We fit out steel melt shops, and our customers want to stop carrying full ladles down the bay by crane. We need a battery rail car that carries a ladle, weighs it, and keeps an insulated lid over it on the way.

1. Ten cars a year, built to order. The first must be in daily use eight months after we order. Works cost aim: €190,000.
2. Payload is 60 t. The ladle's foot ring is 2.2 m across, its body up to 2.8 m, and its bail stands 5.2 m above the foot. The crane sets it within 100 mm of the middle.
3. The track is level: QU80 rails, 2580 mm between centres, good for 36 t a wheel.
4. Largest size: 6.8 m long, 4.2 m wide, and 8.2 m above the rail with the lid open or shut. The open lid may reach out over one side only, to 6.5 m from the track's centre. The ladle's foot may stand 1.2 m above the rail at most.
5. Full speed loaded is at least 18 m/min, and the car stops within 0.3 m. One charge covers 30 round trips of 80 m.
6. A failed travel drive must not strand a full ladle.
7. The ladle's foot reaches 300 °C in air of up to 40 °C. Spills happen, and the floor must be repairable by hand.
8. The weight is read from beside the track, to 300 kg.
9. The lid covers the whole ladle, opens in 30 s, and leaves the crane a clear drop. The car must not travel with it open.
10. The driver walks alongside with a radio, and can carry on if the radio dies. The car stops for obstacles.
11. The maker is a heavy fabricator with cutting, forming, welding, machining, stress relief and paint. Foundries, forges, gear makers, moulders and electrical wholesalers supply the rest.

**Design reasoning**

**What the ladle asks of the car**

I take the car at 23 t, so 83 t rolls. A crane landing is not gentle, so I multiply the ladle's weight by 1.4 for the deck and its supports. The governing cases are the landing, the front wheels with the ladle 100 mm off centre, and the lid swung out over one side of an empty car.

**Where everything stands**

1. *Deck in front, machinery behind.* The deck is 3640 long on a body of 5900. Centring it would even out the wheels, but would leave two ends of 1130, and the column's 1050 foot would fill one. I put the deck at the front and keep one rear body for column, battery and cabinet. The price is wheel load. With the ladle 100 mm off both ways, a front wheel carries 60 × 3180/3900 × 0.539 = 26.4 t, plus about 6 t of car: 32.4 t. A catalogue 600 wheel is rated 33.6 t.

2. *The lid slews.* Hinged upward, its far edge would stand 4.8 m above a pivot at 7 m, far over the height limit. A portal would put legs beside the deck, in the crane's way. A lid on one column turns 110° and leaves the whole deck clear, reaching 5.8 m from the track's centre. About the near rail, lid and arm tip with 7.6 t m, and the rest of the car holds with about 22 t m.

**A deck that weighs and stays cool**

3. *The deck rests only on four 50 t load cells.* Four supports can rock onto two, so one cell may take 84 × 0.533 + 3 = 48 t at a landing. That is only 4 % under its rating, on a guessed 1.4, so the cell's maker must state what overload it bears. Coned pins 310 high guide the deck down before it comes down to the tops of the cells, which stand at 296 with their caps on. Three pins have 6 of play and take side knocks; two have 20 and only guide. Four keepers, 5 below the floor, stop the deck from lifting off.

4. *Deck frame.* Two twin-web cross girders stand over the cells, with box beams between them. At a landing the worse girder sees about 305 kN m on 2170 cm³, or 140 MPa, in S355.

5. *Floor of 25 firebrick on 25 insulating board.* With 50 of brick alone, the plate would reach 40 + 260 × 0.08/0.125 = 206 °C. With the board it is 40 + 260 × 0.08/0.295 = 110 °C. Bricks are renewed singly. A phenolic laminate cap on each cup keeps the steel of the deck off the cell; 48 t on a 100 cup is 60 MPa.

**Carrying 32 t past a wheel**

6. *Box girders over the rails.* Webs are 16 and bottom flanges 20. Each wheel runs between two spherical roller bearings. The inner box hangs under a seat, closed into a beam by web, cheek and floor: 28 kN m on about 500 cm³ is 56 MPa. The outer housing sits in a 40 doubler, where 129 kN on 300 × 40 is 11 MPa. Those are for 32.4 t standing; a landing of 43 t makes them 74 and 14 MPa. A slot below lets the axle be lifted in.

7. *Two stub axles and a tube.* A one-piece axle across this gauge needs a long lathe and comes out whole for one bearing. The stubs, in 42CrMo4, are under 1 m. Gear couplings on the tube take misalignment and 4 mm of growth each way.

**Moving and stopping**

8. *A drive on each axle.* Rolling and flange drag at 1 % is 8.1 kN. One 5 kW motor on a 140:1 reducer gives 31.8 × 140 × 0.94 = 4180 N m, or 13.9 kN at the tread, so one drive can finish the trip once the dead one's brake is open, by itself or by hand, if the dead one drags less than 5.8 kN. Speed is π × 0.6 × 1500/140 = 20 m/min. The peak of 6270 N m on a torque arm of 501 puts 12.5 kN on its rubber bush, which is rated 20.

9. *Spring brakes.* Two of 40 N m give 37 kN, so the car, with 27 t added for the inertia of the motors' rotors, runs on about 0.17 m once they close. Each has its own lever at the rear, whose switch blocks that drive alone and lets the other only creep. One lever for both would have to block both drives, and a brake that stayed shut would strand the ladle: it holds 18.7 kN, more than the other drive's rated pull. At 3 m/min one brake stops the car within 10 mm of closing, but from full speed it needs 0.33 m. With both levers drawn the car can be towed.

**Column, arm and lid**

10. The lid weighs 2.1 t at 3162 reach and the arm 1 t, together 84 kN m. The bought slewing ring is rated 420. On the 480 × 16 tube that moment gives 32 MPa. The arm's three box beams carry about 63 MPa at the edge of their foot plate.

11. The slew drive gives 6000 N m at 6°/s. I estimate 3000 for ring friction and starting. Welded stops lie 3° past each end of the range.

**Power, leads and grease**

12. Two lead-gel crates give 48 V × 480 Ah = 23 kWh, and roll out through the far side. Thirty trips need about 14 kWh with the electronics.

13. The cabinet stands over the battery hatch, with ceramic mats on its ladle side. Its cables loop into the roof and run on to the battery, through a conduit to the front motor, across to the rear one, and up inside the lower column. Nothing that swings carries a wire. Hoses bring grease to the inner bearings from nipples outside.

14. Bought in: radio, pendant, radars, safety relay, controllers and weight display. A small relay board holds the interlocks.

**How it is made, at ten a year**

- Chassis, deck, arm and lid: flat plate cut by laser or plasma, with sawn box section and bar, all welded. This needs no dies. Corners are cut back to clear welds, and threads that must line up are made after welding.
- Column: seamless tube with gusseted flanges, stress-relieved, then faced and drilled.
- Bearing boxes and housings: sand-cast steel, both bores machined from one holding.
- Axles, caps, spacers, tube flanges: turned.
- Cabinet, battery tray, holders: cut and folded sheet.
- Lid lining: castable, poured round welded anchors.

**Order of assembly**

1. Weld and paint chassis, deck, column, arm and lid.
2. Build the wheelsets with their drives and lift them in from below. Fit the outer housings, set the wheels square by screws, and pin the torque arms.
3. Fit sweepers, controls, the bolted pins, the heat shield over the front drive, battery, hatch, stand and cabinet.
4. Shim the cells, set the caps on their cups, lower the deck, lay board and bricks, then tighten cells and keepers from below.
5. Bolt on lower column, ring, slew drive, upper column, arm and lid.
6. Wire, set the limit switch, and test under load.

For service, the rear drive is reached through covered openings in the floor. The front drive needs the deck off.

**Check against the brief**

- 1, Cost: not costed; the car must be priced before release. Cut plate, catalogue wheels, short axles and bought drives serve the aim. Eight months: not shown; it needs the suppliers' delivery times and a shop schedule.
- 2, Ladle: its size is met. The skirt hangs 5775 above the bricks, 575 over the bail. The 60 t payload stays open until the wheel and the track under 3 are settled.
- 3, Track: met with the ladle standing, at 32.4 t with the lid shut and about 34 t on the near front wheel while the lid swings, which is just over the wheel's own rating. It is missed at a hard landing, which may briefly reach 43 t, over the track's 36 t too. Before release, the wheel must be one whose maker allows 43 t at rest, and the buyer must confirm that the track bears such a blow, or have the ladle set down so slowly that the load cells, read by a fast recorder in trial landings, show no more than (36 − 6)/26.4 = 1.13 times its weight. The model has only the 33.6 t wheel, and it can't be released until wheel and track are both settled.
- 4, Size: met. Shut, the car is 6.08 m long over lugs and sweepers. The swing ends at 110°, where the lid hangs about 0.5 m past the rear lugs, 6.57 m in all, and clears the deck's side by over 0.6 m. On the welded stop it is 6.74 m; a swing of 120° would make it 7.1 m. The car is 3.78 m wide over handles, 7.34 m high, lid out to 5.8 m at the side, ladle's foot at 1.05 m.
- 5, Speed: met by calculation, 20 m/min. Stopping and charge: to be tested.
- 6, One drive: not shown yet. With the dead drive's brake freed by its own lever, the other drive should bring the ladle home at a creep. Its 13.9 kN less 8.1 kN of rolling leaves 5.8 kN to turn the dead drive, whose drag is to be tested. A seized reducer would still lock its axle; a way to uncouple it isn't in the model yet, and must be added before release.
- 7, Heat: deck plate 110 °C by calculation, under the 140 °C of the cells' caps and the cells' own 150 °C. Cabinet temperature is to be tested. Bricks are replaceable by hand: met.
- 8, Weight: shown in 100 mm digits, on the far side only. Accuracy is to be tested.
- 9, Lid: met, if the buyer accepts how high it hangs over the ladle. 18 s for the full swing, nearly 70 of overhang inside the skirt with the ladle 100 off both ways, and travel locked until it is shut.
- 10, Control: radio receiver, pendant and two radars are fitted; obstacle stopping is to be tested.
- 11, Maker: met for the steelwork, by the processes above. The relay board needs a board maker, whom the brief doesn't list; one must be found, or the board replaced by a wholesaler's relays.

Weak spots: the front wheels have only 4 % in hand on the move, so the finished car must be weighed. The girder over each axle deserves strain gauges. The lid hangs above the bail, so it shields what is overhead better than it keeps the steel hot. Whether that is enough is a question for the buyer, still open.

design.py (build123d, millimetres) builds the pieces and their assembly, and ends with product, the parts list, where each made piece names the folder of its shop programs. Its other words: bodies: what moves as one, the first standing still; joins: how the copies of a body hold; joints: a tree, each at 0 in the pose drawn; flexible: thin and springy; couples: gears, screws, belts and cables; rolls: how it runs on the floor; cables: drawn only; order: each copy with the way it comes from, and how far; show: about six seconds of the product at work; along: threaded on before the wire is fixed; carries: the load of its use; yearly: how many are made in a year; spec: the ratings, loads, sizes and flows of such a product; drives: what moves each axis; tools: tool points with their payload; unit: two parts of one bought reducer or screw. Part 1 of 6:

FILE: design.py
"""Battery rail car for a 60 t steel ladle, with a weighing deck and a lid that swings on a column."""

import math

from build123d import *


# ---------------------------------------------------------------- car
LENGTH, WIDTH, PLATFORM = 5900, 3750, 1000
PAYLOAD_KG = 60000
TREAD_D, TREAD_W, WHEEL_D, WHEEL_W = 600, 100, 660, 150  # double-flanged wheel for QU80 crane rail
AXLE_X, AXLE_Z = 1950, WHEEL_D / 2
RAIL_Y, RAIL_Z = 1290, (WHEEL_D - TREAD_D) / 2  # 2500 between the heads; the car stands on its flanges
SIDES = (-1, 1)

# ---------------------------------------------------------------- chassis
SKIN_T, WEB_T, HEAVY_T, THICK_T = 12, 16, 20, 25  # plates
EDGE_BREAK = 0.4  # cut edges that a hand meets are dressed so far
SNIPE = 25  # cut corner that clears a weld
SILL_Z = RAIL_Z + 40
SKIRT_Z, FLOOR_Z, ROOF_Z = 400, 690, 1290
WEB_Z0, WEB_Z1, WALL_Z1 = SILL_Z + HEAVY_T, FLOOR_Z - SKIN_T, ROOF_Z - SKIN_T
INSIDE_X = LENGTH / 2 - HEAVY_T
FLOOR_Y, SKIRT_Y = WIDTH / 2 - 10, WIDTH / 2 - 20 - SKIN_T  # edge of the floor, inside of the skirt
BULKHEAD_X, ROOF_LIP = 750, 10
STEP_X = BULKHEAD_X + SKIN_T
FRONT_KNEE, REAR_KNEE = (1690, 380), (1500, 330)  # the end plates' cut corners: y at the sill, z at the edge
GIRDER_W, FLANGE_LIP = 400, 10
INNER_Y, OUTER_Y = RAIL_Y - GIRDER_W / 2, RAIL_Y + GIRDER_W / 2
ARCH_W, ARCH_R, ARCH_LAP, FLANGE_LAND = 660, 80, 15, 15  # cut-out of an inner web over an axle: width, corner, lap on the seat, and how far the flange stops short of it
CROSS_FLANGE_W = 200
REAR_OUTRIGGER_X, OUTRIGGER_KNEE = 1380, (1720, 240)
JACK_PAD = (100, 150, 40)  # behind each outrigger, 310 over the rail, for a jack of 20 t
BRACKET_Z, PAD_RIB_H = 340, 180  # root of a load cell's bracket and underside of a jack pad, and the ribs under a cell's pad
SHIM_T = 2  # packs under load cells and over bearing boxes; they are made thicker or thinner until the welded frame bears evenly
DUCT_Y, DUCT_Z, DUCT_D, DUCT_WALL, DUCT_L, DUCT_PLAY = -330, 560, 89, 4, 1600, 3  # cable conduit
LEAD_Y, LEAD_Z, LEAD_HOLE, LEAD_OFF = 1620, 600, 40, 60  # way of the load cells' leads
VENT_D = 100
SEAT_W, SEAT_T, CHEEK_INSET = 90, 30, 8  # seat of a bearing box; with web, cheek and floor it makes a closed beam over the cut-out
SET_LUG, SET_GAP, SET_SCREW_L = (60, 60, THICK_T), 10, 60  # a screw at each end of the inner bearing's box sets its wheel square to the rail, within 0.3 mrad
DOUBLER_W, DOUBLER_T, DOUBLER_Z, DOUBLER_R = 920, 40, 100, 90  # thick plate on the outer web that carries a bearing housing: width, thickness, lower edge, corner
DOUBLER_CROWN, DOUBLER_FILLET, WEB_PLAY = 270, 40, 10  # its arch over the housing; room of the housing in the web behind it
AXLE_SLOT = 180  # the axle is lifted in through it
SERVICE_AT, SERVICE_SIZE, SHIELD_SIZE, SHIELD_T, MAT_T = (-1500, -870), (1200, 360), (1300, 460), 3, 6  # opening over the front drive and its brake
SHIELD_SCREWS, SHIELD_SPACER_D = [(x, s * 205) for x in (-570, 0, 570) for s in SIDES], 20
COVER_X, COVER_Y, COVER_OPENING, COVER, COVER_T = (1110, 1870), 880, (300, 360), (370, 400), 5  # over the rear drive: its brake and brushes, and its oil filler
COVER_AT, COVER_SCREWS = [(x, COVER_Y) for x in COVER_X], [(a * 167, b * 150) for a in SIDES for b in SIDES]
CHASSIS_LUG_X = -2640  # with the deck off, the car is slung by two lugs here and by its two tow lugs
GREASE_X, ELBOW_Z, ELBOW_L = 520, 10, 20  # from an axle to the pipe that feeds its inner bearing; height and length of an elbow's outlet

# ---------------------------------------------------------------- fittings on the end plates (x across, y up, seen from outside)
GUIDE_W, GUIDE_H, GUIDE_Z0, GUIDE_Z1, GUIDE_X = 20, 35, 40, 450, 195
SWEEPER_W, SWEEPER_Z0, SWEEPER_Z1, SWEEPER_SLOT = 350, 55, 440, (44, 14)
SWEEPER_BOLTS = [(s * 120, z) for s in SIDES for z in (250, 390)]
BLADE_W, BLADE_H, BLADE_T, BLADE_Z = 250, 130, 15, RAIL_Z + 70
CLAMP_W, CLAMP_H, CLAMP_T, CLAMP_Z, CLAMP_PITCH = 220, 60, 10, BLADE_Z + 10, 160
RADAR_AT, RADAR_FACE, RADAR_BODY, RADAR_DEEP, RADAR_T = (-465, 335), (345, 275), (230, 180), 90, 8
RADAR_SCREWS = [(a * 150, b * 115) for a in SIDES for b in SIDES]
STOP_AT, STOP_SCREWS = [(s * 1790, 1050) for s in SIDES], [(0, s * 45) for s in SIDES]  # stop buttons, in reach from beside the track
SOCKET_AT, SOCKET_D, SOCKET_SCREWS = (DUCT_Y, 900), 60, [(s * 45, s * 45) for s in SIDES]  # charging socket
HOLDER_AT, HOLDER_SIZE, HOLDER_LIP, HOLDER_T, CHEEK_H = (1640, 800), (90, 220, 78), 55, 3, 150  # pendant's holder
HOLDER_SCREWS = [(0, 75), (0, 195)]
PENDANT_SIZE, PENDANT_GLAND_AT, PENDANT_LEAD_D = (70, 300, 60), (1500, 1200), 14
HOOK_AT, LOOP, LOOPS, LOOP_PITCH = (1340, 1030), (200, 500), 3, 18  # five metres of lead hang on a second holder, so that the driver walks clear of the track
REAR_DOOR_Y = (-1050, 700)  # the rear room is painted and wired through these doors
RELEASE_AT, RELEASE_HOLE = [(DUCT_Y, DUCT_Z), (0, DUCT_Z)], 40  # handles that free the front and the rear travel brake
RELEASE_SWITCH, RELEASE_SWITCH_OFF, TONGUE = (30, 68, 30), 110, (3, 19, 26)  # a tongue on each lever enters its switch only with that brake on
RELEASE_SWITCH_AT = [(x + RELEASE_SWITCH_OFF, z) for x, z in RELEASE_AT]
TOW_Z, TOW_W, TOW_REACH, TOW_HOLE = 560, 130, 75, 50  # tow lugs

# ---------------------------------------------------------------- fittings let into the far side (x along the car, y up): place, face, body
DISPLAY = ((2650, 1140), (440, 170), (380, 130, 70))
STATION = ((2650, 900), (340, 170), (280, 130, 110))
STATION_WELL, STATION_PITCH = 50, 64  # its controls stand inside the car's outline

# ---------------------------------------------------------------- weighing deck
DECK_L, DECK_Z0, DECK_Z, RIM_H, DECK_INSET = 3640, 740, RAIL_Z + PLATFORM, 230, 5
DECK_X = (DECK_L - LENGTH) / 2
DECK_Z1, GRID_Z0 = DECK_Z - HEAVY_T, DECK_Z0 + HEAVY_T
DECK_A, DECK_B = DECK_L / 2 - DECK_INSET, WIDTH / 2 - DECK_INSET  # outer faces of skirt and rim
RIM_GUSSET_X, RIM_GUSSET_Y, RIM_GUSSET_FOOT, RIM_GUSSET_TOP = (-900, 450), 640, 215, 50  # those of the sides stand 1350 apart, counted from the deck's middle
LINING_T, INSULATION_T, LINING_GAP = 25, 25, 10  # firebrick on insulating board; the gap, packed with ceramic felt, lets them grow
LINING_H = INSULATION_T + LINING_T
CELL_PITCH = 2470
CELL_X = [DECK_X + s * CELL_PITCH / 2 for s in SIDES]
WHEEL_BAY = -CELL_X[0] - AXLE_X  # from an axle to the diaphragm on each side of its wheel
OUTRIGGER_X, SEAT_L = (WHEEL_BAY - AXLE_X, REAR_OUTRIGGER_X), 2 * WHEEL_BAY - WEB_T
SETTING_HOLE, SETTING_WASHER = 30, (50, 10)  # load cells and deck stops shift 7 each way, and are tightened once the deck stands on its cells
SADDLE_SIZE, CUP_D, CUP_DEEP, CUP_LEAD = (300, 140, 50), 100, 16, 6
INSULATOR_T, INSULATOR_WALL, CUP_PLAY, INSULATOR_PLAY = 10, 5, 0.5, 1  # a cap between each load cell's cup and its saddle: floor, wall, play on the cup, play in the saddle
INSULATOR_D, INSULATOR_BORE, INSULATOR_H = CUP_D + 2 * INSULATOR_WALL, CUP_D + CUP_PLAY, CUP_DEEP + INSULATOR_T
CUP_SEAT_D = INSULATOR_D + INSULATOR_PLAY
POCKET_W = 200  # a load cell has 30 of room all round, five times the pins' play
CELL_Y = DECK_B - WEB_T - POCKET_W / 2
PAD_SIZE, CELL_BASE, CELL_BLOCK = (370, 170, 25), (320, 135, 25), (240, 130, 225)  # bridge load cell, 50 t
CELL_BOLTS = [(a * 142, b * 50) for a in SIDES for b in SIDES]
CELL_H = DECK_Z1 - SADDLE_SIZE[2] + CUP_DEEP - FLOOR_Z - PAD_SIZE[2] - SHIM_T
WINDOW_SIZE, WINDOW_OFF, WINDOW_Z, PEEP_D, PEEP_OFF = 150, 35, 885, 56, -85
DECK_BEAM = (150, DECK_Z1 - GRID_Z0, 10, 20)  # box section: width, height, wall, corner
DECK_BEAM_Y, DECK_STUB_Y = (-1290, -650, 0, 650, 1290), (-650, 650)
DECK_GIRDER_W = SADDLE_SIZE[0] + 2 * HEAVY_T
DECK_BEAM_L, DECK_STUB_L = CELL_PITCH - DECK_GIRDER_W, DECK_A - WEB_T - (CELL_PITCH + DECK_GIRDER_W) / 2
SADDLE_RIB_Y = CELL_Y - (POCKET_W + HEAVY_T) / 2
SOCKET_W, PIN_D, PIN_PLAY, PIN_H, PIN_FOOT_D, PIN_GAP = 200, 60, 12, 310, 140, 10  # the pins stand higher than the load cells, and find the deck first
PIN_X = DECK_A - WEB_T - SOCKET_W / 2
PIN_AT = [(DECK_X - PIN_X, y) for y in (-1400, 0, 1400)] + [(DECK_X + PIN_X, s * 1745) for s in SIDES]
STOP_PLATE, STOP_PLATE_BOLTS = (180, 320), [(a * 55, b * 130) for a in SIDES for b in SIDES]
BOLTED_PINS, WELDED_PINS = {1: 0, 3: 90, 4: 90}, (0, 2)  # the middle and the rear pins are set on plates, each turned so far
GUIDE_PLAY = 40  # the two welded pins only guide the deck down
KEEPER_AT = [(x - 90, s * 1570) for x in CELL_X for s in SIDES]  # these hold the deck down when a ladle lands on its edge
KEEPER, KEEPER_STUD_L, KEEPER_HOLE, KEEPER_GAP = (100, HEAVY_T), 140, 66, 5  # across flats, thickness; the gap is set when the cells are shimmed
LIFT_AT, LIFT_BOSS_D, LIFT_BOSS_H, LIFT_PLUG_L = [(a * CELL_PITCH / 2, b * 1560) for a in SIDES for b in SIDES], 80, 32, 30  # plugged threads for four swivel hoist rings M24, under the bricks
WALL_X = (OUTRIGGER_X[1], -CELL_X[0])  # cross walls of the rear body
CROSS_X = (CELL_X[0], -BULKHEAD_X - SKIN_T / 2, CELL_X[1], BULKHEAD_X + SKIN_T / 2, WALL_X[1])
DIAPHRAGM_X = (*CROSS_X, *OUTRIGGER_X, AXLE_X - WHEEL_BAY)

# ---------------------------------------------------------------- wheel unit (z along the axle, outboard from the wheel's middle)
HUB_D, HUB_W, WHEEL_WEB_T, RIM_BORE, WHEEL_DRAFT, WHEEL_FILLET = 240, 170, 50, 510, 8, 15
FLANK_RUN, THROAT_R, TIP_R = 5, 6, 4  # a flange's flank slopes 1 in 6
HOLD_D, HOLD_SINK = 6.6, (18, 50)  # holes by which a large piece is screwed to the mill's table, and a counterbore that sinks the head
WHEEL_SEAT_D, COLLAR_D, JOURNAL_D, NECK_D, QUILL_D, HUB_SEAT_D = 140, 150, 130, 110, 90, 80
WHEEL_GRIP, BEARING_GRIP, HUB_GRIP, SLIDE_PLAY = 0.1, 0.03, 0.08, 0.04  # on the shaft's diameter
BEARING_D, BEARING_W, BEARING_Z = 230, 64, 116  # spherical roller bearing 22226
CLIP_T, CLIP_GROOVE_D, CLIP_GROOVE_W = 4, 126, 4.15  # circlip DIN 471 130 x 4
CLIP_Z, JOURNAL_Z, NECK_Z = BEARING_Z + BEARING_W, 190, 255
BOX_Z, BOX_W, BOX_R, BOX_L, EAR_T, EAR_W, BOX_BOLT_X, BOX_FILLET = 100, 96, 150, 443, 55, 80, 185, 12
BOX_HOLDS, BOX_TAP, BOX_BOSS_R, BOSS_FILLET = [(s * 145, 125) for s in SIDES], 26, 146, 3
BOX_BOLT_HOLE = 28  # lets a box be set 2 each way
BOX_SEAL, CAP_SEAL = (COLLAR_D, 180, 12), (NECK_D, 140, 12)  # lip seals DIN 3760: shaft, bore, width
SEAL_STOP, BOX_STOP_T = 7, 3  # each seal is pressed in from the bearing's side, against a shoulder so high; its thickness in the box
CAP_D, CAP_T, CAP_ROOM_D, CAP_PCD, CAP_BOLTS, NIPPLE_R = 290, 16, 205, 264, 6, 88
CAP_SPIGOT = BOX_Z + BOX_W - CLIP_Z - 0.3  # it stops short of the bearing, so that the flange seats
OUTER_SHIFT = 70  # the outer bearing lies so much further from the wheel than the inner one, in the middle of the doubler
HOUSING_Z, AXLE_END = BOX_Z + OUTER_SHIFT, JOURNAL_Z + OUTER_SHIFT
HOUSING_D, HOUSING_PLAY, HOUSING_LEAD = 300, 0.1, 2  # spigot in the doubler's bore
HOUSING_SEAT = GIRDER_W / 2 + DOUBLER_T - HOUSING_Z
DRIVER_D, DRIVER_T, DRIVER_R, DRIVE_PIN_IN = 78, 10, 24, 23  # a dowel in the axle's end drives the encoder by a rubber bush in its disc
DRIVER_BUSH_D, DRIVER_BUSH_GRIP = 22, 0.3  # the bush's bore is so much under the dowel
SEAT_Z, SEAT_Y = AXLE_Z + BOX_R + SHIM_T, GIRDER_W / 2 - WEB_T - SEAT_W / 2
SET_SCREW_DOWN = SHIM_T + EAR_T / 2  # under the seat
QUILL_L, COUPLING_L, COUPLING_HUB_D, COUPLING_D, COUPLING_T, COUPLING_PCD, COUPLING_BOLTS = 310, 110, 112, 220, 22, 180, 6
SLEEVE_D, SLEEVE_L, SLEEVE_LIP, CROWN_Z = 156, 75, 13, (18, 40)  # half gear coupling
SPIGOT_D, SPIGOT_L, AXLE_SHORT = 136, 4, 8  # the cross tube floats 4 each way between the hubs
TUBE_D, TUBE_WALL, TUBE_PLUG_L, TUBE_VENT = 114.3, 8, 20, 6  # the axle is two stubs and a tube, for a lathe of one metre
CROSS_TUBE_L = 2 * (RAIL_Y - NECK_Z - COUPLING_L - COUPLING_T) - QUILL_L
WHEEL_KEY, QUILL_KEY, HUB_KEY = (36, 20, 140, 12, 8.4), (25, 14, 200, 9, 5.4), (22, 14, 90, 9, 5.4)  # DIN 6885 A: b, h, l, t1, t2
MOTOR_KEY, PINION_KEY, KEY_CHAMFER = (10, 8, 60, 5, 3.3), (14, 9, 90, 5.5, 3.8), 0.7
LEAD_IN, CENTRE_DEEP = 1, 9  # chamfer of a seat; centre hole of 60 degrees
COLLAR_FILLET = 1.6  # from the wheel's seat to the collar, inside the chamfer of the wheel's bore

# ---------------------------------------------------------------- outer bearing housing, and the encoder on the near front one
HOUSING_FLANGE_D, HOUSING_PCD, HOUSING_BOLTS = 420, 370, 8  # the lowest bolt is left out, for the axle's slot
ENCODER_D, ENCODER_L = 90, 110
ENCODER_FLANGE, ENCODER_SPIGOT, ENCODER_PCD, ENCODER_SHAFT, ENCODER_GLAND = (140, 8), (85, 3), 120, (12, 60), (20, 25)  # diameter, length

# ---------------------------------------------------------------- travel drive
TRAVEL_RATIO, MOTOR_RPM = 140, 1500
CASE_R, CASE_W, CASE_H, CASE_L, CASE_WALL, CASE_BOSS = 210, 260, 380, 400, 14, 10
CASE_FACE, CASE_PCD, CASE_BOLTS, GEAR_R = CASE_W / 2 + CASE_BOSS, 220, 6, 185
CASE_LID_X, FILLER_X = 240, 125
B5_D, B5_SPIGOT, B5_PCD, B5_T, MOTOR_SHAFT = 300, 230, 265, 18, (38, 80)  # IEC B5 flange of frame 132
MOTOR_D, MOTOR_L, MOTOR_BOX_Z = 210, 460, 350
BRAKE_D, BRAKE_L, HOOD_D, HOOD_L = 165, 66, 200, 100
LEVER_R, LEVER_D, LEVER_PULL_R, ANCHOR_POST_Z = 190, 12, 170, 75  # a brake's hand release
EYE_AT, EYE_R, EYE_D, ARM_RING_R, ARM_BORE = (440, 240), 80, 120, 135, 140
BUSH_D, BUSH_GRIP, BUSH_L, BUSH_CORE_D, BUSH_PROUD, BOSS_D = 90, 0.09, 100, 50, 5, 80  # 2.5 MPa on the rubber at the drive's peak
REDUCER_Z = NECK_Z + QUILL_L / 2
BOSS_L, EYE_L = REDUCER_Z - GIRDER_W / 2 - CASE_FACE - THICK_T - BUSH_PROUD, BUSH_L - 2 * BUSH_PROUD

# ---------------------------------------------------------------- column
COLUMN_X, COLUMN_Y, COLUMN_D = 1870, -1000, 480
COLUMN_WALL = 16
GUSSETS, HEAD_GUSSETS, GUSSET_TOP, LOWER_TURN = 10, 8, 40, 31
FOOT_GUSSET, NECK_GUSSET, RING_GUSSET, HEAD_GUSSET = (520, 485, 100), (465, 455, 70), (575, 450, 95), (530, 460, 100)  # reach, height, toe
PILOT_H, PILOT_D, HEAD_PILOT_D, PILOT_PLAY, FLANGE_BORE, FLANGE_HOLDS = 3, 600, 500, 0.3, 300, (190, 6)
FOOT_D, FOOT_T, FOOT_PCD = 1050, 47, 940
FLANGE_T, NECK_D_OUT, TURN_D, HEAD_D = 37, 990, 1180, 1080
HEAD_PCD, HEAD_OUTER_PCD, HEAD_OUTER_TURN = 700, 960, 37  # a bolt between every two gussets, and four more near the rim, so far each side of the arm's axis
DOWEL, FOOT_DOWEL, NECK_DOWEL, HEAD_DOWEL = (12, 40), (0, 380), (0, 440), (420, 40)  # they clock the column, the ring's grease way and the arm
RING_DOWEL_PLAY = 1  # the ring is centred by its pilot alone
COLUMN_SEAT, COLUMN_SEAT_T, WELL_HALF, HAND_HOLE = 1150, 40, 510, 300
RING_Z, RING_H, RING_STEP, RING_BOLTS, OUTER_PCD, INNER_PCD = 3315, 130, 20, 20, 1110, 880
RING_BORE, BALL_CIRCLE, BALL_D, RING_GAP, RING_TAP = 810, 1000, 40, 2, 45
RING_RELIEF = 55  # the threads begin so deep in the rings, which gives their bolts 4 d to stretch
MODULE, RING_TEETH, PINION_TEETH, BACKLASH = 8, 150, 17, 0.4
MESH_R = MODULE * (RING_TEETH + PINION_TEETH) / 2
NECK_Z0, TURN_Z1 = RING_Z - FLANGE_T, RING_Z + RING_H + FLANGE_T
SLEW_RANGE, SLEW_RATIO = 110, 170
SLEW_STOP_W, SLEW_STOP_R, SLEW_STOP_HALF = 80, 330, 10  # hard stops inside the ring: bar, radius, half of the angle that one takes
SLEW_STOP_PAST = 2 * SLEW_STOP_HALF + 3  # they meet 3 degrees past the range
COLUMN_CAP = (420, 5)  # keeps dust and slag out of the column
EAR_R, SLEW_SPIGOT, SLEW_PCD, SLEW_BOLTS, SLEW_FLANGE = 125, 150, 210, 6, (240, 18)  # slew drive behind the column
SLEW_CASE, SLEW_MOTOR, SLEW_BRAKE = (170, 220), (130, 250), (110, 70)  # diameter, length
PINION_Z, PINION_W, PINION_BORE, PINION_WASHER = 3330, 115, 50, (70, 8)
SWITCH_TURN, SWITCH_EAR, SWITCH_BOLT_R, SWITCH_BOLT_Y = 189, (590, 110), 545, 30
SWITCH_HOOD, SWITCH_BODY = (85, 150, 5), (90, 270)  # radius, height, wall; side, length
PIPE_TURN, PIPE_R, PIPE_D, PIPE_BORE, PIPE_Z = 270, 450, 16, 9, 2880
STAY_Z, STAY_H, STAY_T = 2790, 35, 12
PORT_Z, PORT_D, PORT_TURNS = 2560, 25, (231, 18)  # cable holes in the lower column
COLUMN_VENT_AT, COLUMN_VENT_D = (2300, 170), 12  # height and angle of the lower column's vent

# ---------------------------------------------------------------- arm and lid
ARM_TURN = math.degrees(math.atan2(-COLUMN_Y, DECK_X - COLUMN_X))  # the shut lid is over the middle of the deck
REACH = math.hypot(COLUMN_Y, DECK_X - COLUMN_X)
ARM_Z, ARM_W, ARM_TAIL, ARM_TIP, ARM_END_T = 7085, 1130, 630, 4450, 10
ARM_BEAM = (120, 280, 6, 12)  # box section: width, height, wall, corner
ARM_PITCH = (ARM_W - ARM_BEAM[0]) / 2
ARM_BAY = ARM_PITCH - ARM_BEAM[0]
ARM_FOOT, ARM_FOOT_T, ARM_SPACER_X = (-620, 550), 30, (600, 1800)
HEAD_Z = ARM_Z - ARM_FOOT_T - FLANGE_T
TIE_W = 140
LID_D, LID_H, LID_SKIRT_T, LID_T, LID_LINING_T = 3240, 230, 10, 8, 100
LID_BAR, LID_BAR_X = (100, 2380, 40), (-1000, 0, 1000)  # stiffeners, on the cold side of the plate
LID_BOLTS = [(x, s * ARM_PITCH / 2) for x in LID_BAR_X for s in SIDES]
ANCHOR_H, ANCHOR_SPREAD, ANCHOR_FOOT, ANCHOR_STRIP, ANCHOR_PITCH = 70, 150, 70, (50, 3), 290  # splayed anchors that key the lining; each lies flat on the plate, between two fillet welds
LUG_W, LUG_RISE, LUG_HOLE, LUG_TURN, LUGS = 60, 25, 26, 74.5, 3
LID_BORE = LID_D - 2 * LID_SKIRT_T

# ---------------------------------------------------------------- battery, hatch and stand
HATCH_AT, HATCH_D, HATCH_H, HATCH_T = (COLUMN_X, 770), 1000, 40, 5
COAMING_D, COAMING_T = 960, 8
HATCH_EAR, HATCH_SLOT, HATCH_EAR_TURNS = (70, 170), (120, 35), (0, 70)  # grips
CRATE = (600, 630, 420)  # twelve cells 8 PzV 480
TRAY_T, TRAY_PLAY = 4, 4
TRAY = (CRATE[0] + 2 * (TRAY_T + TRAY_PLAY), 2070, 90)  # a channel that guides the crates from the door
TRAY_AT = (HATCH_AT[0], 800)
ROLLER_RAIL, ROLLER_RAIL_L, ROLLER_RAIL_X, ROLLER_RAIL_SCREWS = (60, 38, 4), 2000, 220, (-900, 0, 900)
ROLLER_D, ROLLER_PITCH, ROLLER_TOP = 36, 100, 46  # the crates roll out 10 above the door's sill
TRAY_SCREWS = [(s * ROLLER_RAIL_X, y) for s in SIDES for y in ROLLER_RAIL_SCREWS]
CRATE_Y = (HATCH_AT[1] - CRATE[1], HATCH_AT[1])
CRATE_STOP, CRATE_STOP_BOLTS = (360, 50, 40), [(s * 140, 0) for s in SIDES]
CRATE_STOP_Y = [y + s * (CRATE[1] + CRATE_STOP[1] + TRAY_PLAY) / 2 for s, y in zip(SIDES, CRATE_Y)]
CRATE_Z = FLOOR_Z + TRAY_T + ROLLER_TOP
POLE_AT, POLE_D, POLE_H = (250, 190), 32, 30  # a crate's terminals, on two opposite corners
STAND, STAND_Z, STAND_TUBE = (1050, 1640), 1500, (80, 80, 5, 10)  # a mitred frame of box section, with a leg under each corner
STAND_FOOT, STAND_FOOT_T = 100, 10
STAND_EAR, STAND_EAR_W, STAND_VENT, BEARER = 75, 50, 10, (80, 45, 8)  # a foot is screwed down so far inside its leg; two channels bear the cabinet
RAIL_AT = [(size - STAND_TUBE[0]) / 2 for size in STAND]
LEG_H, BEARER_L = STAND_Z - STAND_TUBE[1] - STAND_FOOT_T - ROOF_Z, STAND[1] - 2 * STAND_TUBE[0]
ALARM_AT, ALARM, ALARM_SCREWS = (-RAIL_AT[0], 380), (90, 640, 115), [(0, s * 335) for s in SIDES]
DROP_AT, DROP_D = (1790, DUCT_Y), 180  # motor cables go down through the rear floor, and air comes in
BAY_AT, BAY_OPENING, BAY_DOOR_T = (HATCH_AT[0], 980), (700, 500), 5  # in the far side; a crate passes through it
SERVICE_DOOR_AT, SERVICE_OPENING = (1067, BAY_AT[1]), (480, BAY_OPENING[1])  # in the far side, to the room over the rear brake
DOOR_LAP, DOOR_SCREW_OFF, BAY_SCREWS = 35, 18, 8  # a door's edge and its screws, outside the opening; screws to a door
BAY_SLOT, BAY_SLOTS_Z, BAY_SLOT_PITCH = (260, 10), 130, (300, 25)  # the door's vents
PEG_AT, PEG, PEG_HEAD, PEG_LIFT = [(s * 200, 268) for s in SIDES], (8, 10), (13, 5.5), 10  # with its screws out, a door hangs on two pegs
HANDLE, HANDLE_INSET, HANDLE_Z = (120, 35, 10), 100, -100  # width, height, rod; from the opening's edge, and from its middle
WALL_VENT_AT = (450, 1100)
CONNECTOR, CONNECTOR_AT = (90, 130, 45), [(1535, 985), (1535, 1155)]  # a socket DIN 43589 for each crate, on the cross wall by the door: width, length, depth; y and z
PLUG_L, PLUG_NOSE, CONTACT_D, CONTACT_L, CONTACT_PITCH = 100, (76, 50, 31), 10, 30, 40
JUNCTION_AT, JUNCTION, JUNCTION_PORT_Z = (2265, 1330), (160, 360, 100), 900  # beside the door
JUNCTION_SCREWS = [(s * 50, s * 192) for s in SIDES]
FUSE, CONTACTOR = (130, 50, 50), (110, 70, 110)
BAY_DEVICES = {"Main fuse": ((1470, 1230), FUSE), "Charge contactor": ((1470, 1510), CONTACTOR), "Charge fuse": ((1470, 1720), FUSE)}  # on the battery bay's floor
NEAR_DROP, FAR_DROP, RADAR_DROP = (2500, -LEAD_Y), (2200, LEAD_Y), (2760, RADAR_AT[0])  # glands in the rear floor
RELEASE_DROPS = [(x, at[0]) for x, at in zip((2760, 2560), RELEASE_SWITCH_AT)]
FLOOR_GLANDS = [NEAR_DROP, FAR_DROP, RADAR_DROP, *RELEASE_DROPS]
WELL_PORT_Z = 1000

# ---------------------------------------------------------------- cabinet (on its end walls: x from the front, y from the bottom)
CAB_X, CAB_Y, CAB_DEPTH, CAB_W, CAB_H, CAB_T = 1460, 660, 660, 1350, 750, 3
CAB_INSIDE, CAB_INSIDE_H = CAB_W - 2 * CAB_T, CAB_H - 2 * CAB_T
CAB_MATS, CAB_MAT_H, CAB_MAT_T = 4, 640, 25  # mats line the front wall, which faces the ladle; the panel's rails stand behind them, from floor to top
CAB_MAT_X, CAB_MAT_UP = [(k - (CAB_MATS - 1) / 2) * CAB_INSIDE / CAB_MATS for k in range(CAB_MATS)], (CAB_INSIDE_H - CAB_MAT_H) / 2 - CAB_T  # they reach up to the bend, and the alarm's lead passes under them
CAB_BOLT_X, CAB_BOLT_Y = (200, 580), 600
CAB_BOLTS = [(x, s * CAB_BOLT_Y) for x in CAB_BOLT_X for s in SIDES]
FRAME_T, OPENING, DOOR, GASKET_T, GASKET_SQUEEZE = 6, (1240, 646), (1316, 716), 6, 2  # door on the rear
DOOR_SPACER_D = 12  # the door is drawn onto these, not onto the foam
HINGE, HINGE_PIN, HINGE_LEAF, HINGE_OFF, HINGE_Y, DOOR_HANDLE_X = (16, 80), (9, 28), (25, 3), 8.5, 220, -560  # lift-off hinges at the door's far edge
DOOR_SCREWS = [(x, s * 340) for x in (-640, -215, 215, 640) for s in SIDES] + [(s * 640, 0) for s in SIDES]
FAN_AT, FAN_FACE, FAN_BODY, OUTLET_AT = (330, 530), (320, 260), (270, 210), (330, 530)
FAN_SCREWS = [(a * 150, b * 120) for a in SIDES for b in SIDES]
GLAND_X, GLAND_Z, GLAND_PLATE, GLAND_SLOT = [180 + 60 * k for k in range(6)], 65, (400, 80, 10), (350, 44)
GLAND_D, GLAND_PITCH, GLAND_L, GLAND_H = 36, 2, 12, 38  # cable gland M36 x 2
GLAND_MID = sum(GLAND_X) / len(GLAND_X)
ISOLATOR_AT, ISOLATOR_D, ISOLATOR_SCREWS = (250, 200), 70, [(s * 46, s * 46) for s in SIDES]
AERIAL_AT, AERIAL_SCREWS = (560, 300), [(0, s * 25) for s in SIDES]
BACK_ENTRY_D = 16  # hole for a lead, under the device that it feeds
GROMMET_D, GROMMET_BORE, GROMMET_BARB = 12, 9.6, 0.4  # snap-in bushing for the alarm's lead
ALARM_LEAD_AT = (950, 50)  # y of the car, and height in the cabinet's front wall
PANEL, PANEL_T, PANEL_RAIL, PANEL_RAIL_X, PANEL_BOLT_Y = (1200, 620), 8, (50, 25, 6), (-570, 80, 570), 290  # mounting plate, which also spreads the controllers' heat
PANEL_BOLTS = [(x, s * PANEL_BOLT_Y) for x in PANEL_RAIL_X for s in SIDES]
DEVICE_T = 4  # thickness of a device's fixing lugs
DEVICES = {  # on the mounting plate: places, then width, height and depth
    "Fuse block": ([(-430, -200)], (180, 80, 50)),
    "Control fuses": ([(70, -110)], (90, 60, 60)),
    "Main contactor": ([(-225, -200), (-40, -200)], CONTACTOR),
    "Terminal block": ([(325, -200)], (400, 50, 55)),
    "Travel controller": ([(-430, 10), (-170, 10)], (200, 150, 75)),
    "Slew controller": ([(70, 10)], (150, 100, 50)),
    "Converter": ([(350, 10)], (200, 100, 50)),
    "Safety relay": ([(-440, 200)], (90, 100, 115)),
    "Weighing transmitter": ([(210, 200)], (120, 80, 50)),
    "Radio receiver": ([(430, 200)], (170, 100, 70)),
}
BOARD_AT, BOARD, STANDOFF = (-130, 205), (260, 130, 1.6), (7.1, 18)
BOARD_HOLES, BOARD_HOLE_D = [(x, s * 59) for x in (-124, 0, 124) for s in SIDES], 4.3
CONTROL_SOCKETS, CONTROL_SOCKET, CONTROL_PITCH = ("key", "commands", "brake"), (24, 14, 8), 40  # along the upper edge of a controller
PLUG_Y = 46  # the board's two rows of plugs
LOWER_PLUGS = {"supply": -104, "stop": -86, "charge": -68, "selector": -42, "alarm": -16, "pendant": 22, "limits": 76}
UPPER_PLUGS = {"front travel": -80, "rear travel": -40, "slew": 20, "radio": 76}

# ---------------------------------------------------------------- screws: spanner size, head height, pitch, clearance hole
METRIC = {6: (10, 4, 1, 6.6), 8: (13, 5.3, 1.25, 9), 10: (16, 6.4, 1.5, 11), 12: (18, 7.5, 1.75, 13.5), 16: (24, 10, 2, 17.5), 20: (30, 12.5, 2.5, 22), 24: (36, 15, 3, 25), 30: (46, 18.7, 3.5, 33)}
CLEAR = {d: row[3] for d, row in METRIC.items()}
WASHER = {12: (24, 13, 2.5), 16: (30, 17, 3), 24: (44, 25, 4), 30: (56, 31, 4)}  # ISO 7089: outside, bore, thickness
NUT_H = {16: 14.8, 20: 18}  # ISO 4032
UP = (Align.CENTER, Align.CENTER, Align.MIN)
DOWN = (Align.CENTER, Align.CENTER, Align.MAX)


# ================================================================ features that many pieces share
def circle_of(pcd, count, start=0.0):
    """Points on a bolt circle."""
    return [(pcd / 2 * math.cos(math.radians(start + 360 * k / count)), pcd / 2 * math.sin(math.radians(start + 360 * k / count))) for k in range(count)]


def about(centre, points):
    return [(centre[0] + x, centre[1] + y) for x, y in points]


def turned_by(angle, points):
    c, s = math.cos(math.radians(angle)), math.sin(math.radians(angle))
    return [(x * c - y * s, x * s + y * c) for x, y in points]


def span(x0, x1, y0, y1, mode=Mode.ADD):
    """A rectangle between its four edges, in the open sketch."""
    with Locations(((x0 + x1) / 2, (y0 + y1) / 2)):
        Rectangle(x1 - x0, y1 - y0, mode=mode)


def holes(d, points):
    """Round holes in the open sketch; a tapped one has its thread's diameter."""
    with Locations(*points):
        Circle(d / 2, mode=Mode.SUBTRACT)


def sniped(x0, x1, y0, y1):
    """A rectangle with its corners cut, in the open sketch."""
    Polygon((x0 + SNIPE, y0), (x1 - SNIPE, y0), (x1, y0 + SNIPE), (x1, y1 - SNIPE), (x1 - SNIPE, y1), (x0 + SNIPE, y1), (x0, y1 - SNIPE), (x0, y0 + SNIPE), align=None)


def keyway(bore, key):
    """A hub's keyway toward +y, in the open sketch."""
    span(-key[0] / 2, key[0] / 2, 0, bore / 2 + key[4], mode=Mode.SUBTRACT)


def revolved(profile):
    """Turns a profile of (radius, z) into the open part."""
    with BuildSketch(Plane.XZ) as half:
        Polygon(*profile, align=None)
    revolve(half.sketch, axis=Axis.Z)


def flat(width, height, t):
    """A plain rectangular plate."""
    with BuildPart() as plate:
        with BuildSketch():
            Rectangle(width, height)
        extrude(amount=t)
    return plate.part


def ring(outer, inner, height):
    """A length of tube, or a rolled strip."""
    with BuildPart() as tube:
        with BuildSketch():
            Circle(outer / 2)
            Circle(inner / 2, mode=Mode.SUBTRACT)
        extrude(amount=height)
    return tube.part


def box_tube(section, length):
    """A length of box section along x, lying on z = 0."""
    width, height, wall, corner = section
    with BuildPart() as tube:
        with BuildSketch(Plane.YZ):
            with Locations((0, height / 2)):
                RectangleRounded(width, height, corner)
                RectangleRounded(width - 2 * wall, height - 2 * wall, corner - wall, mode=Mode.SUBTRACT)
        extrude(amount=length / 2, both=True)
    return tube.part


def channel_bar(section, length):
    """A length of channel along x, lying on its back."""
    width, height, wall = section
    with BuildPart() as bar:
        with BuildSketch(Plane.YZ):
            span(-width / 2, width / 2, 0, height)
            span(wall - width / 2, width / 2 - wall, wall, height, mode=Mode.SUBTRACT)
        extrude(amount=length / 2, both=True)
    return bar.part


def channel(plane, width, legs, t, bend, length):
    """Adds sheet bent to a U to the open part: its web lies on the plane's x axis, and its two legs rise from it."""
    top = max(legs)
    with BuildSketch(plane) as section:
        with Locations((0, top)):
            RectangleRounded(width, 2 * top, bend + t)
            RectangleRounded(width - 2 * t, 2 * (top - t), bend, mode=Mode.SUBTRACT)
        span(-width, 0, legs[0], 2 * top + 1, mode=Mode.SUBTRACT)
        span(0, width, legs[1], 2 * top + 1, mode=Mode.SUBTRACT)
    extrude(section.sketch, amount=length / 2, both=True)


def gear_face(teeth):
    """Involute teeth of 20 degrees with the root fillets that a hob leaves; one tooth lies on +x."""
    pitch, alpha = MODULE * teeth / 2, math.radians(20)
    base, tip, depth = pitch * math.cos(alpha), pitch + MODULE, 1.25 * MODULE
    half = (math.pi * MODULE / 2 - BACKLASH) / 2
    involute = lambda r: math.tan(math.acos(base / r)) - math.acos(base / r)
    flank = lambda r: half / pitch + involute(pitch) - involute(r)
    corner = half + depth * math.tan(alpha)
    fillet_at = lambda s: (math.hypot(pitch - depth, s), (corner - s) / pitch + math.atan2(s, pitch - depth))
    last = min(depth / math.tan(alpha), math.sqrt(max(base, pitch - depth / 2) ** 2 - (pitch - depth) ** 2) * 1.05)
    root = [fillet_at(-last * k / 4) for k in range(4)]
    start = max(math.hypot(pitch - depth, last), base + 0.1)
    side = root + [(r, flank(r)) for r in (start + (tip - start) * (k / 6) ** 1.5 for k in range(7))]
    at = lambda r, a: Vector(r * math.cos(a), r * math.sin(a))
    arc = lambda r, a0, a1: Edge.make_three_point_arc(at(r, a0), at(r, (a0 + a1) / 2), at(r, a1))
    step, edges = 2 * math.pi / teeth, []
    for mid in (k * step for k in range(teeth)):
        edges += [Edge.make_spline([at(r, mid - a) for r, a in side]), arc(tip, mid - side[-1][1], mid + side[-1][1])]
        edges += [Edge.make_spline([at(r, mid + a) for r, a in side[::-1]]), arc(side[0][0], mid + side[0][1], mid + step - side[0][1])]
    return Face(Wire(edges))


# ================================================================ chassis
STOP_BOLT_AT = [p for k, turn in BOLTED_PINS.items() for p in about(PIN_AT[k], turned_by(turn, STOP_PLATE_BOLTS))]


def drive_opening(at, screw):
    """A way to the rear drive with the holes for its cover, in the open sketch."""
    with Locations(at):
        RectangleRounded(*COVER_OPENING, 60, mode=Mode.SUBTRACT)
    holes(screw, about(at, COVER_SCREWS))

def make_front_floor():
    with BuildPart() as floor:
        with BuildSketch():
            span(-INSIDE_X, STEP_X, -FLOOR_Y, FLOOR_Y)
            with Locations(SERVICE_AT):
                RectangleRounded(*SERVICE_SIZE, 60, mode=Mode.SUBTRACT)
            holes(10, about(SERVICE_AT, SHIELD_SCREWS))
            holes(LEAD_HOLE, [(x + LEAD_OFF, s * LEAD_Y) for x in CELL_X for s in SIDES])
            holes(KEEPER_HOLE, KEEPER_AT)
            holes(CLEAR[16], STOP_BOLT_AT)
            holes(SETTING_HOLE, [p for x in CELL_X for s in SIDES for p in about((x, s * CELL_Y), CELL_BOLTS)])
        extrude(amount=SKIN_T)
    return floor.part


def make_rear_floor():
    with BuildPart() as floor:
        with BuildSketch():
            span(STEP_X, INSIDE_X, -SKIRT_Y, SKIRT_Y)
            holes(DROP_D, [DROP_AT])
            holes(GLAND_D, FLOOR_GLANDS)
            holes(6, FLOOR_SCREWS)
            holes(10, about(TRAY_AT, TRAY_SCREWS))
            for at in COVER_AT:
                drive_opening(at, 10)
        extrude(amount=SKIN_T)
    return floor.part


def make_service_cover():
    with BuildPart() as cover:
        with BuildSketch():
            RectangleRounded(*COVER, 20)
            holes(CLEAR[10], COVER_SCREWS)
        extrude(amount=COVER_T)
    return cover.part


FLANGE_GAP = ARCH_W / 2 + FLANGE_LAND
HOUSING_HOLES = [(x, y) for x, y in circle_of(HOUSING_PCD, HOUSING_BOLTS) if y > 0 or abs(x) > AXLE_SLOT / 2]


def girder_web():
    """A web with the holes for the grease pipes, in the open sketch."""
    span(-INSIDE_X, INSIDE_X, WEB_Z0, WEB_Z1)
    holes(PIPE_D, [(s * (AXLE_X - GREASE_X), AXLE_Z + NIPPLE_R) for s in SIDES])


def keyhole(d, x, z):
    """A bore with the axle's slot under it, in the open sketch."""
    holes(d, [(x, z)])
    span(x - AXLE_SLOT / 2, x + AXLE_SLOT / 2, z - AXLE_Z, z, mode=Mode.SUBTRACT)


def make_inner_web():
    with BuildPart() as web:
        with BuildSketch():
            girder_web()
            with Locations(*[(s * AXLE_X, 0) for s in SIDES]):  # the bearing boxes stand free in these cut-outs
                RectangleRounded(ARCH_W, 2 * (SEAT_Z + SEAT_T - ARCH_LAP), ARCH_R, mode=Mode.SUBTRACT)
        extrude(amount=WEB_T)
    return web.part


def make_outer_web():
    with BuildPart() as web:
        with BuildSketch():
            girder_web()
            for x in (-AXLE_X, AXLE_X):  # beside a wheel it reaches down between the flanges' ends
                span(x - FLANGE_GAP + 2, x + FLANGE_GAP - 2, SILL_Z, WEB_Z0)
                keyhole(HOUSING_D + WEB_PLAY, x, AXLE_Z)
        extrude(amount=WEB_T)
    return web.part


def doubler_outline():
    """A band under the axle and an arch over it."""
    with BuildSketch() as outline:
        Circle(DOUBLER_CROWN)
        span(-DOUBLER_CROWN, DOUBLER_CROWN, -DOUBLER_CROWN, 0, mode=Mode.SUBTRACT)
        span(-DOUBLER_W / 2, DOUBLER_W / 2, DOUBLER_Z - AXLE_Z, 0)
        fillet(outline.vertices().group_by(Axis.Y)[0], DOUBLER_R)
        fillet([v for v in outline.vertices() if abs(abs(v.X) - DOUBLER_CROWN) + abs(v.Y) < 0.01], DOUBLER_FILLET)
    return outline.sketch


def make_web_doubler():
    with BuildPart() as doubler:
        with BuildSketch():
            add(doubler_outline())
            keyhole(HOUSING_D, 0, 0)
            holes(16, HOUSING_HOLES)
        extrude(amount=DOUBLER_T)
    return doubler.part


def girder_flange(x0, x1):
    with BuildPart() as flange:
        with BuildSketch():
            span(x0, x1, -GIRDER_W / 2 - FLANGE_LIP, GIRDER_W / 2 + FLANGE_LIP)
        extrude(amount=HEAVY_T)
    return flange.part


def make_middle_flange():
    return girder_flange(FLANGE_GAP - AXLE_X, AXLE_X - FLANGE_GAP)


def make_end_flange():
    return girder_flange(AXLE_X + FLANGE_GAP, INSIDE_X)


def make_diaphragm():
    with BuildPart() as plate:
        with BuildSketch():
            sniped(WEB_T - GIRDER_W / 2, GIRDER_W / 2 - WEB_T, WEB_Z0, WEB_Z1)
        extrude(amount=WEB_T)
    return plate.part


def make_cross_beam():
    with BuildPart() as web:
        with BuildSketch():
            sniped(-INNER_Y, INNER_Y, WEB_Z0, WEB_Z1)
            holes(DUCT_D + DUCT_PLAY, [(DUCT_Y, DUCT_Z + DUCT_PLAY / 2)])  # the conduit lies on the bottom of it
        extrude(amount=WEB_T)
    return web.part


def make_cross_flange():
    return flat(CROSS_FLANGE_W, 2 * (INNER_Y - FLANGE_LIP), HEAVY_T)


def make_conduit():
    return ring(DUCT_D, DUCT_D - 2 * DUCT_WALL, DUCT_L)


def side_bracket(underside, t):
    with BuildPart() as plate:
        with BuildSketch():
            Polygon(*underside, (SKIRT_Y, SKIRT_Z), (SKIRT_Y, WEB_Z1 - SNIPE), (SKIRT_Y - SNIPE, WEB_Z1), (OUTER_Y + SNIPE, WEB_Z1), (OUTER_Y, WEB_Z1 - SNIPE), align=None)
            holes(LEAD_HOLE, [(LEAD_Y, LEAD_Z)])
        extrude(amount=t)
    return plate.part


def make_front_outrigger():
    """Its root steps over the doubler."""
    return side_bracket([(OUTER_Y, BRACKET_Z), (OUTER_Y + DOUBLER_T, BRACKET_Z), (OUTER_Y + DOUBLER_T, OUTRIGGER_KNEE[1]), OUTRIGGER_KNEE], WEB_T)


def make_rear_outrigger():
    return side_bracket([(OUTER_Y, OUTRIGGER_KNEE[1]), OUTRIGGER_KNEE], WEB_T)


def make_jack_pad():
    return flat(*JACK_PAD)


def make_cell_bracket():
    return side_bracket([(OUTER_Y, BRACKET_Z)], THICK_T)


def make_pad_rib():
    with BuildPart() as rib:
        with BuildSketch():
            root, tip = THICK_T / 2, PAD_SIZE[0] / 2
            Polygon((root, WEB_Z1 - PAD_RIB_H), (tip, WEB_Z1 - SNIPE), (tip, WEB_Z1), (root + SNIPE / 2, WEB_Z1), (root, WEB_Z1 - SNIPE / 2), align=None)
        extrude(amount=HEAVY_T)
    return rib.part


def door_screws(opening):
    x, y = (size / 2 + DOOR_SCREW_OFF for size in opening)
    return [(k * x, s * y) for k in (-1, 0, 1) for s in SIDES] + [(s * x, 0) for s in SIDES]


def doorway(at, opening=BAY_OPENING):
    """An opening with the threads for its door's screws and pegs, in the open sketch."""
    with Locations(at):
        RectangleRounded(*opening, 30, mode=Mode.SUBTRACT)
    holes(10, about(at, door_screws(opening)))
    holes(6, about(at, PEG_AT))


def corner_screws(face):
    return [(a * (face[0] / 2 - 14), b * (face[1] / 2 - 25)) for a in SIDES for b in SIDES]


def side_plate(fittings):
    with BuildPart() as plate:
        with BuildSketch():
            span(-INSIDE_X, INSIDE_X, SKIRT_Z, WEB_Z1)
            span(STEP_X, INSIDE_X, SKIRT_Z, WALL_Z1)
            if fittings:
                doorway(BAY_AT)
                doorway(SERVICE_DOOR_AT, SERVICE_OPENING)
                for at, face, body in (DISPLAY, STATION):
                    with Locations(at):
                        RectangleRounded(body[0] + 4, body[1] + 4, 10, mode=Mode.SUBTRACT)
                    holes(6, about(at, corner_screws(face)))
        extrude(amount=SKIN_T)
    return plate.part


def make_near_side():
    return side_plate(False)


def make_far_side():
    return side_plate(True)


def hung_door(opening):
    with BuildPart() as door:
        with BuildSketch():
            RectangleRounded(*[size + 2 * DOOR_LAP for size in opening], 15)
            holes(CLEAR[10], door_screws(opening))
            with Locations((0, BAY_SLOTS_Z)), GridLocations(*BAY_SLOT_PITCH, opening[0] // BAY_SLOT_PITCH[0], 8):  # too narrow for a finger
                SlotOverall(*BAY_SLOT, mode=Mode.SUBTRACT)
            with Locations(*about((0, -PEG_LIFT / 2), PEG_AT)):  # keyholes
                SlotCenterToCenter(PEG_LIFT, PEG[0] + 0.6, rotation=90, mode=Mode.SUBTRACT)
            holes(PEG_HEAD[0] + 2, about((0, -PEG_LIFT), PEG_AT))
        extrude(amount=BAY_DOOR_T)
    return door.part


def make_battery_door():
    return hung_door(BAY_OPENING)


def make_service_door():
    return hung_door(SERVICE_OPENING)


def end_outline(knee, top):
    """An end plate with the radar's window and the sweepers' bolts, in the open sketch."""
    Polygon((-knee[0], SILL_Z), (knee[0], SILL_Z), (WIDTH / 2, knee[1]), (WIDTH / 2, top), (-WIDTH / 2, top), (-WIDTH / 2, knee[1]), align=None)
    with Locations(RADAR_AT):
        RectangleRounded(RADAR_BODY[0] + 4, RADAR_BODY[1] + 4, 10, mode=Mode.SUBTRACT)
    holes(10, about(RADAR_AT, RADAR_SCREWS))
    holes(12, [p for s in SIDES for p in about((s * RAIL_Y, 0), SWEEPER_BOLTS)])


def make_front_plate():
    with BuildPart() as plate:
        with BuildSketch():
            end_outline(FRONT_KNEE, FLOOR_Z)
        extrude(amount=HEAVY_T)
    return plate.part


def make_rear_plate():
    with BuildPart() as plate:
        with BuildSketch():
            end_outline(REAR_KNEE, WALL_Z1)
            holes(BACK_ENTRY_D, [*STOP_AT, *RELEASE_SWITCH_AT])
            holes(SOCKET_D + 4, [SOCKET_AT])
            holes(GLAND_D, [PENDANT_GLAND_AT])
            holes(6, REAR_SCREWS)
            holes(RELEASE_HOLE, RELEASE_AT)
            for y in REAR_DOOR_Y:
                doorway((y, BAY_AT[1]))
        extrude(amount=HEAVY_T)
    return plate.part


def make_tow_lug():
    with BuildPart() as lug:
        with BuildSketch():
            span(0, TOW_REACH, -TOW_W / 2, TOW_W / 2)
            with Locations((TOW_REACH, 0)):
                Circle(TOW_W / 2)
                Circle(TOW_HOLE / 2, mode=Mode.SUBTRACT)
        extrude(amount=THICK_T)
    return lug.part


def make_axle_seat():
    with BuildPart() as seat:
        with BuildSketch():
            Rectangle(SEAT_L, SEAT_W)
            holes(24, [(s * BOX_BOLT_X, BOX_Z + BOX_W / 2 - SEAT_Y) for s in SIDES])
        extrude(amount=SEAT_T)
    return seat.part


def make_seat_cheek():
    with BuildPart() as cheek:
        with BuildSketch():
            sniped(-SEAT_L / 2, SEAT_L / 2, SEAT_Z + SEAT_T, WEB_Z1)
        extrude(amount=WEB_T)
    return cheek.part


def make_setting_lug():
    with BuildPart() as lug:
        with BuildSketch():
            span(-SET_LUG[0] / 2, SET_LUG[0] / 2, SET_SCREW_DOWN - SET_LUG[1], SET_SCREW_DOWN)
            Circle(16 / 2, mode=Mode.SUBTRACT)
        extrude(amount=SET_LUG[2])
    return lug.part


def make_torque_boss():
    with BuildPart() as boss:
        Cylinder(BOSS_D / 2, BOSS_L, align=UP)
        chamfer(boss.edges().sort_by(Axis.Z)[-1], 2)
        Hole(24 / 2)
    return boss.part


def cell_seat(t):
    with BuildPart() as pad:
        with BuildSketch():
            Rectangle(*PAD_SIZE[:2])
            holes(SETTING_HOLE, CELL_BOLTS)
        extrude(amount=t)
    return pad.part


def make_cell_pad():
    return cell_seat(PAD_SIZE[2])


def make_cell_shim():
    return cell_seat(SHIM_T)


def make_setting_washer():
    return ring(SETTING_WASHER[0], CLEAR[16], SETTING_WASHER[1])


def make_box_shim():
    with BuildPart() as shim:
        with BuildSketch():
            Rectangle(BOX_L, EAR_W)
            holes(BOX_BOLT_HOLE, [(s * BOX_BOLT_X, 0) for s in SIDES])
        extrude(amount=SHIM_T)
    return shim.part


PIN_FOOT_H = DECK_Z0 - PIN_GAP - FLOOR_Z
PIN_CONE = [(PIN_D / 2 - 20, PIN_H), (PIN_D / 2, PIN_H - 40)]


def make_deck_stop():
    """The cone finds the deck's socket. The pin stands free in it, and takes only a knock from the side."""
    with BuildPart() as stop:
        revolved([(0, PIN_H), *PIN_CONE, (PIN_D / 2, 0), (0, 0)])
    return stop.part


def make_stop_foot():
    return ring(PIN_FOOT_D, PIN_D, PIN_FOOT_H)


def make_stop_plate():
    with BuildPart() as plate:
        with BuildSketch():
            RectangleRounded(*STOP_PLATE, 10)
            Circle(PIN_FOOT_D / 2, mode=Mode.SUBTRACT)
            holes(SETTING_HOLE, STOP_PLATE_BOLTS)
        extrude(amount=HEAVY_T)
    return plate.part


def make_keeper():
    """A large nut on a stud that hangs from the deck through the floor. It meets the floor only if the deck lifts."""
    with BuildPart() as keeper:
        with BuildSketch() as outline:
            RegularPolygon(KEEPER[0] / 2, 6, major_radius=False)
            fillet(outline.vertices(), 5)
            Circle(20 / 2, mode=Mode.SUBTRACT)
        extrude(amount=KEEPER[1])
    return keeper.part


def make_bulkhead():
    return flat(2 * FLOOR_Y, WALL_Z1 - FLOOR_Z, SKIN_T)


def make_cross_wall():
    with BuildPart() as wall:
        with BuildSketch():
            sniped(-SKIRT_Y, SKIRT_Y, FLOOR_Z, WALL_Z1)
            span(COLUMN_Y - COLUMN_SEAT / 2, COLUMN_Y + COLUMN_SEAT / 2, WALL_Z1 - COLUMN_SEAT_T, ROOF_Z, mode=Mode.SUBTRACT)
            holes(VENT_D, [(JUNCTION_AT[1], JUNCTION_PORT_Z), SOCKET_AT])
            holes(2 * VENT_D, [WALL_VENT_AT])
            holes(HAND_HOLE, [(COLUMN_Y, BAY_AT[1])])  # into the column's well
            holes(6, CONNECTOR_SCREWS)
        extrude(amount=WEB_T)
    return wall.part


def make_well_wall():
    with BuildPart() as wall:
        with BuildSketch():
            sniped(WALL_X[0] + WEB_T / 2, WALL_X[1] - WEB_T / 2, FLOOR_Z, WALL_Z1 - COLUMN_SEAT_T)
            holes(VENT_D, [(COLUMN_X, WELL_PORT_Z)])
        extrude(amount=WEB_T)
    return wall.part


FOOT_HOLES = circle_of(FOOT_PCD, GUSSETS, 180 / GUSSETS)
STAND_SCREWS = about(HATCH_AT, [(a * (RAIL_AT[0] - STAND_EAR), b * (RAIL_AT[1] - STAND_EAR)) for a in SIDES for b in SIDES])


def make_column_seat():
    with BuildPart() as seat:
        with BuildSketch():
            Rectangle(COLUMN_SEAT, COLUMN_SEAT)
            Circle(FLANGE_BORE / 2, mode=Mode.SUBTRACT)
            holes(30, turned_by(LOWER_TURN, FOOT_HOLES))
            holes(DOWEL[0], turned_by(LOWER_TURN, [FOOT_DOWEL]))
        extrude(amount=COLUMN_SEAT_T)
    return seat.part
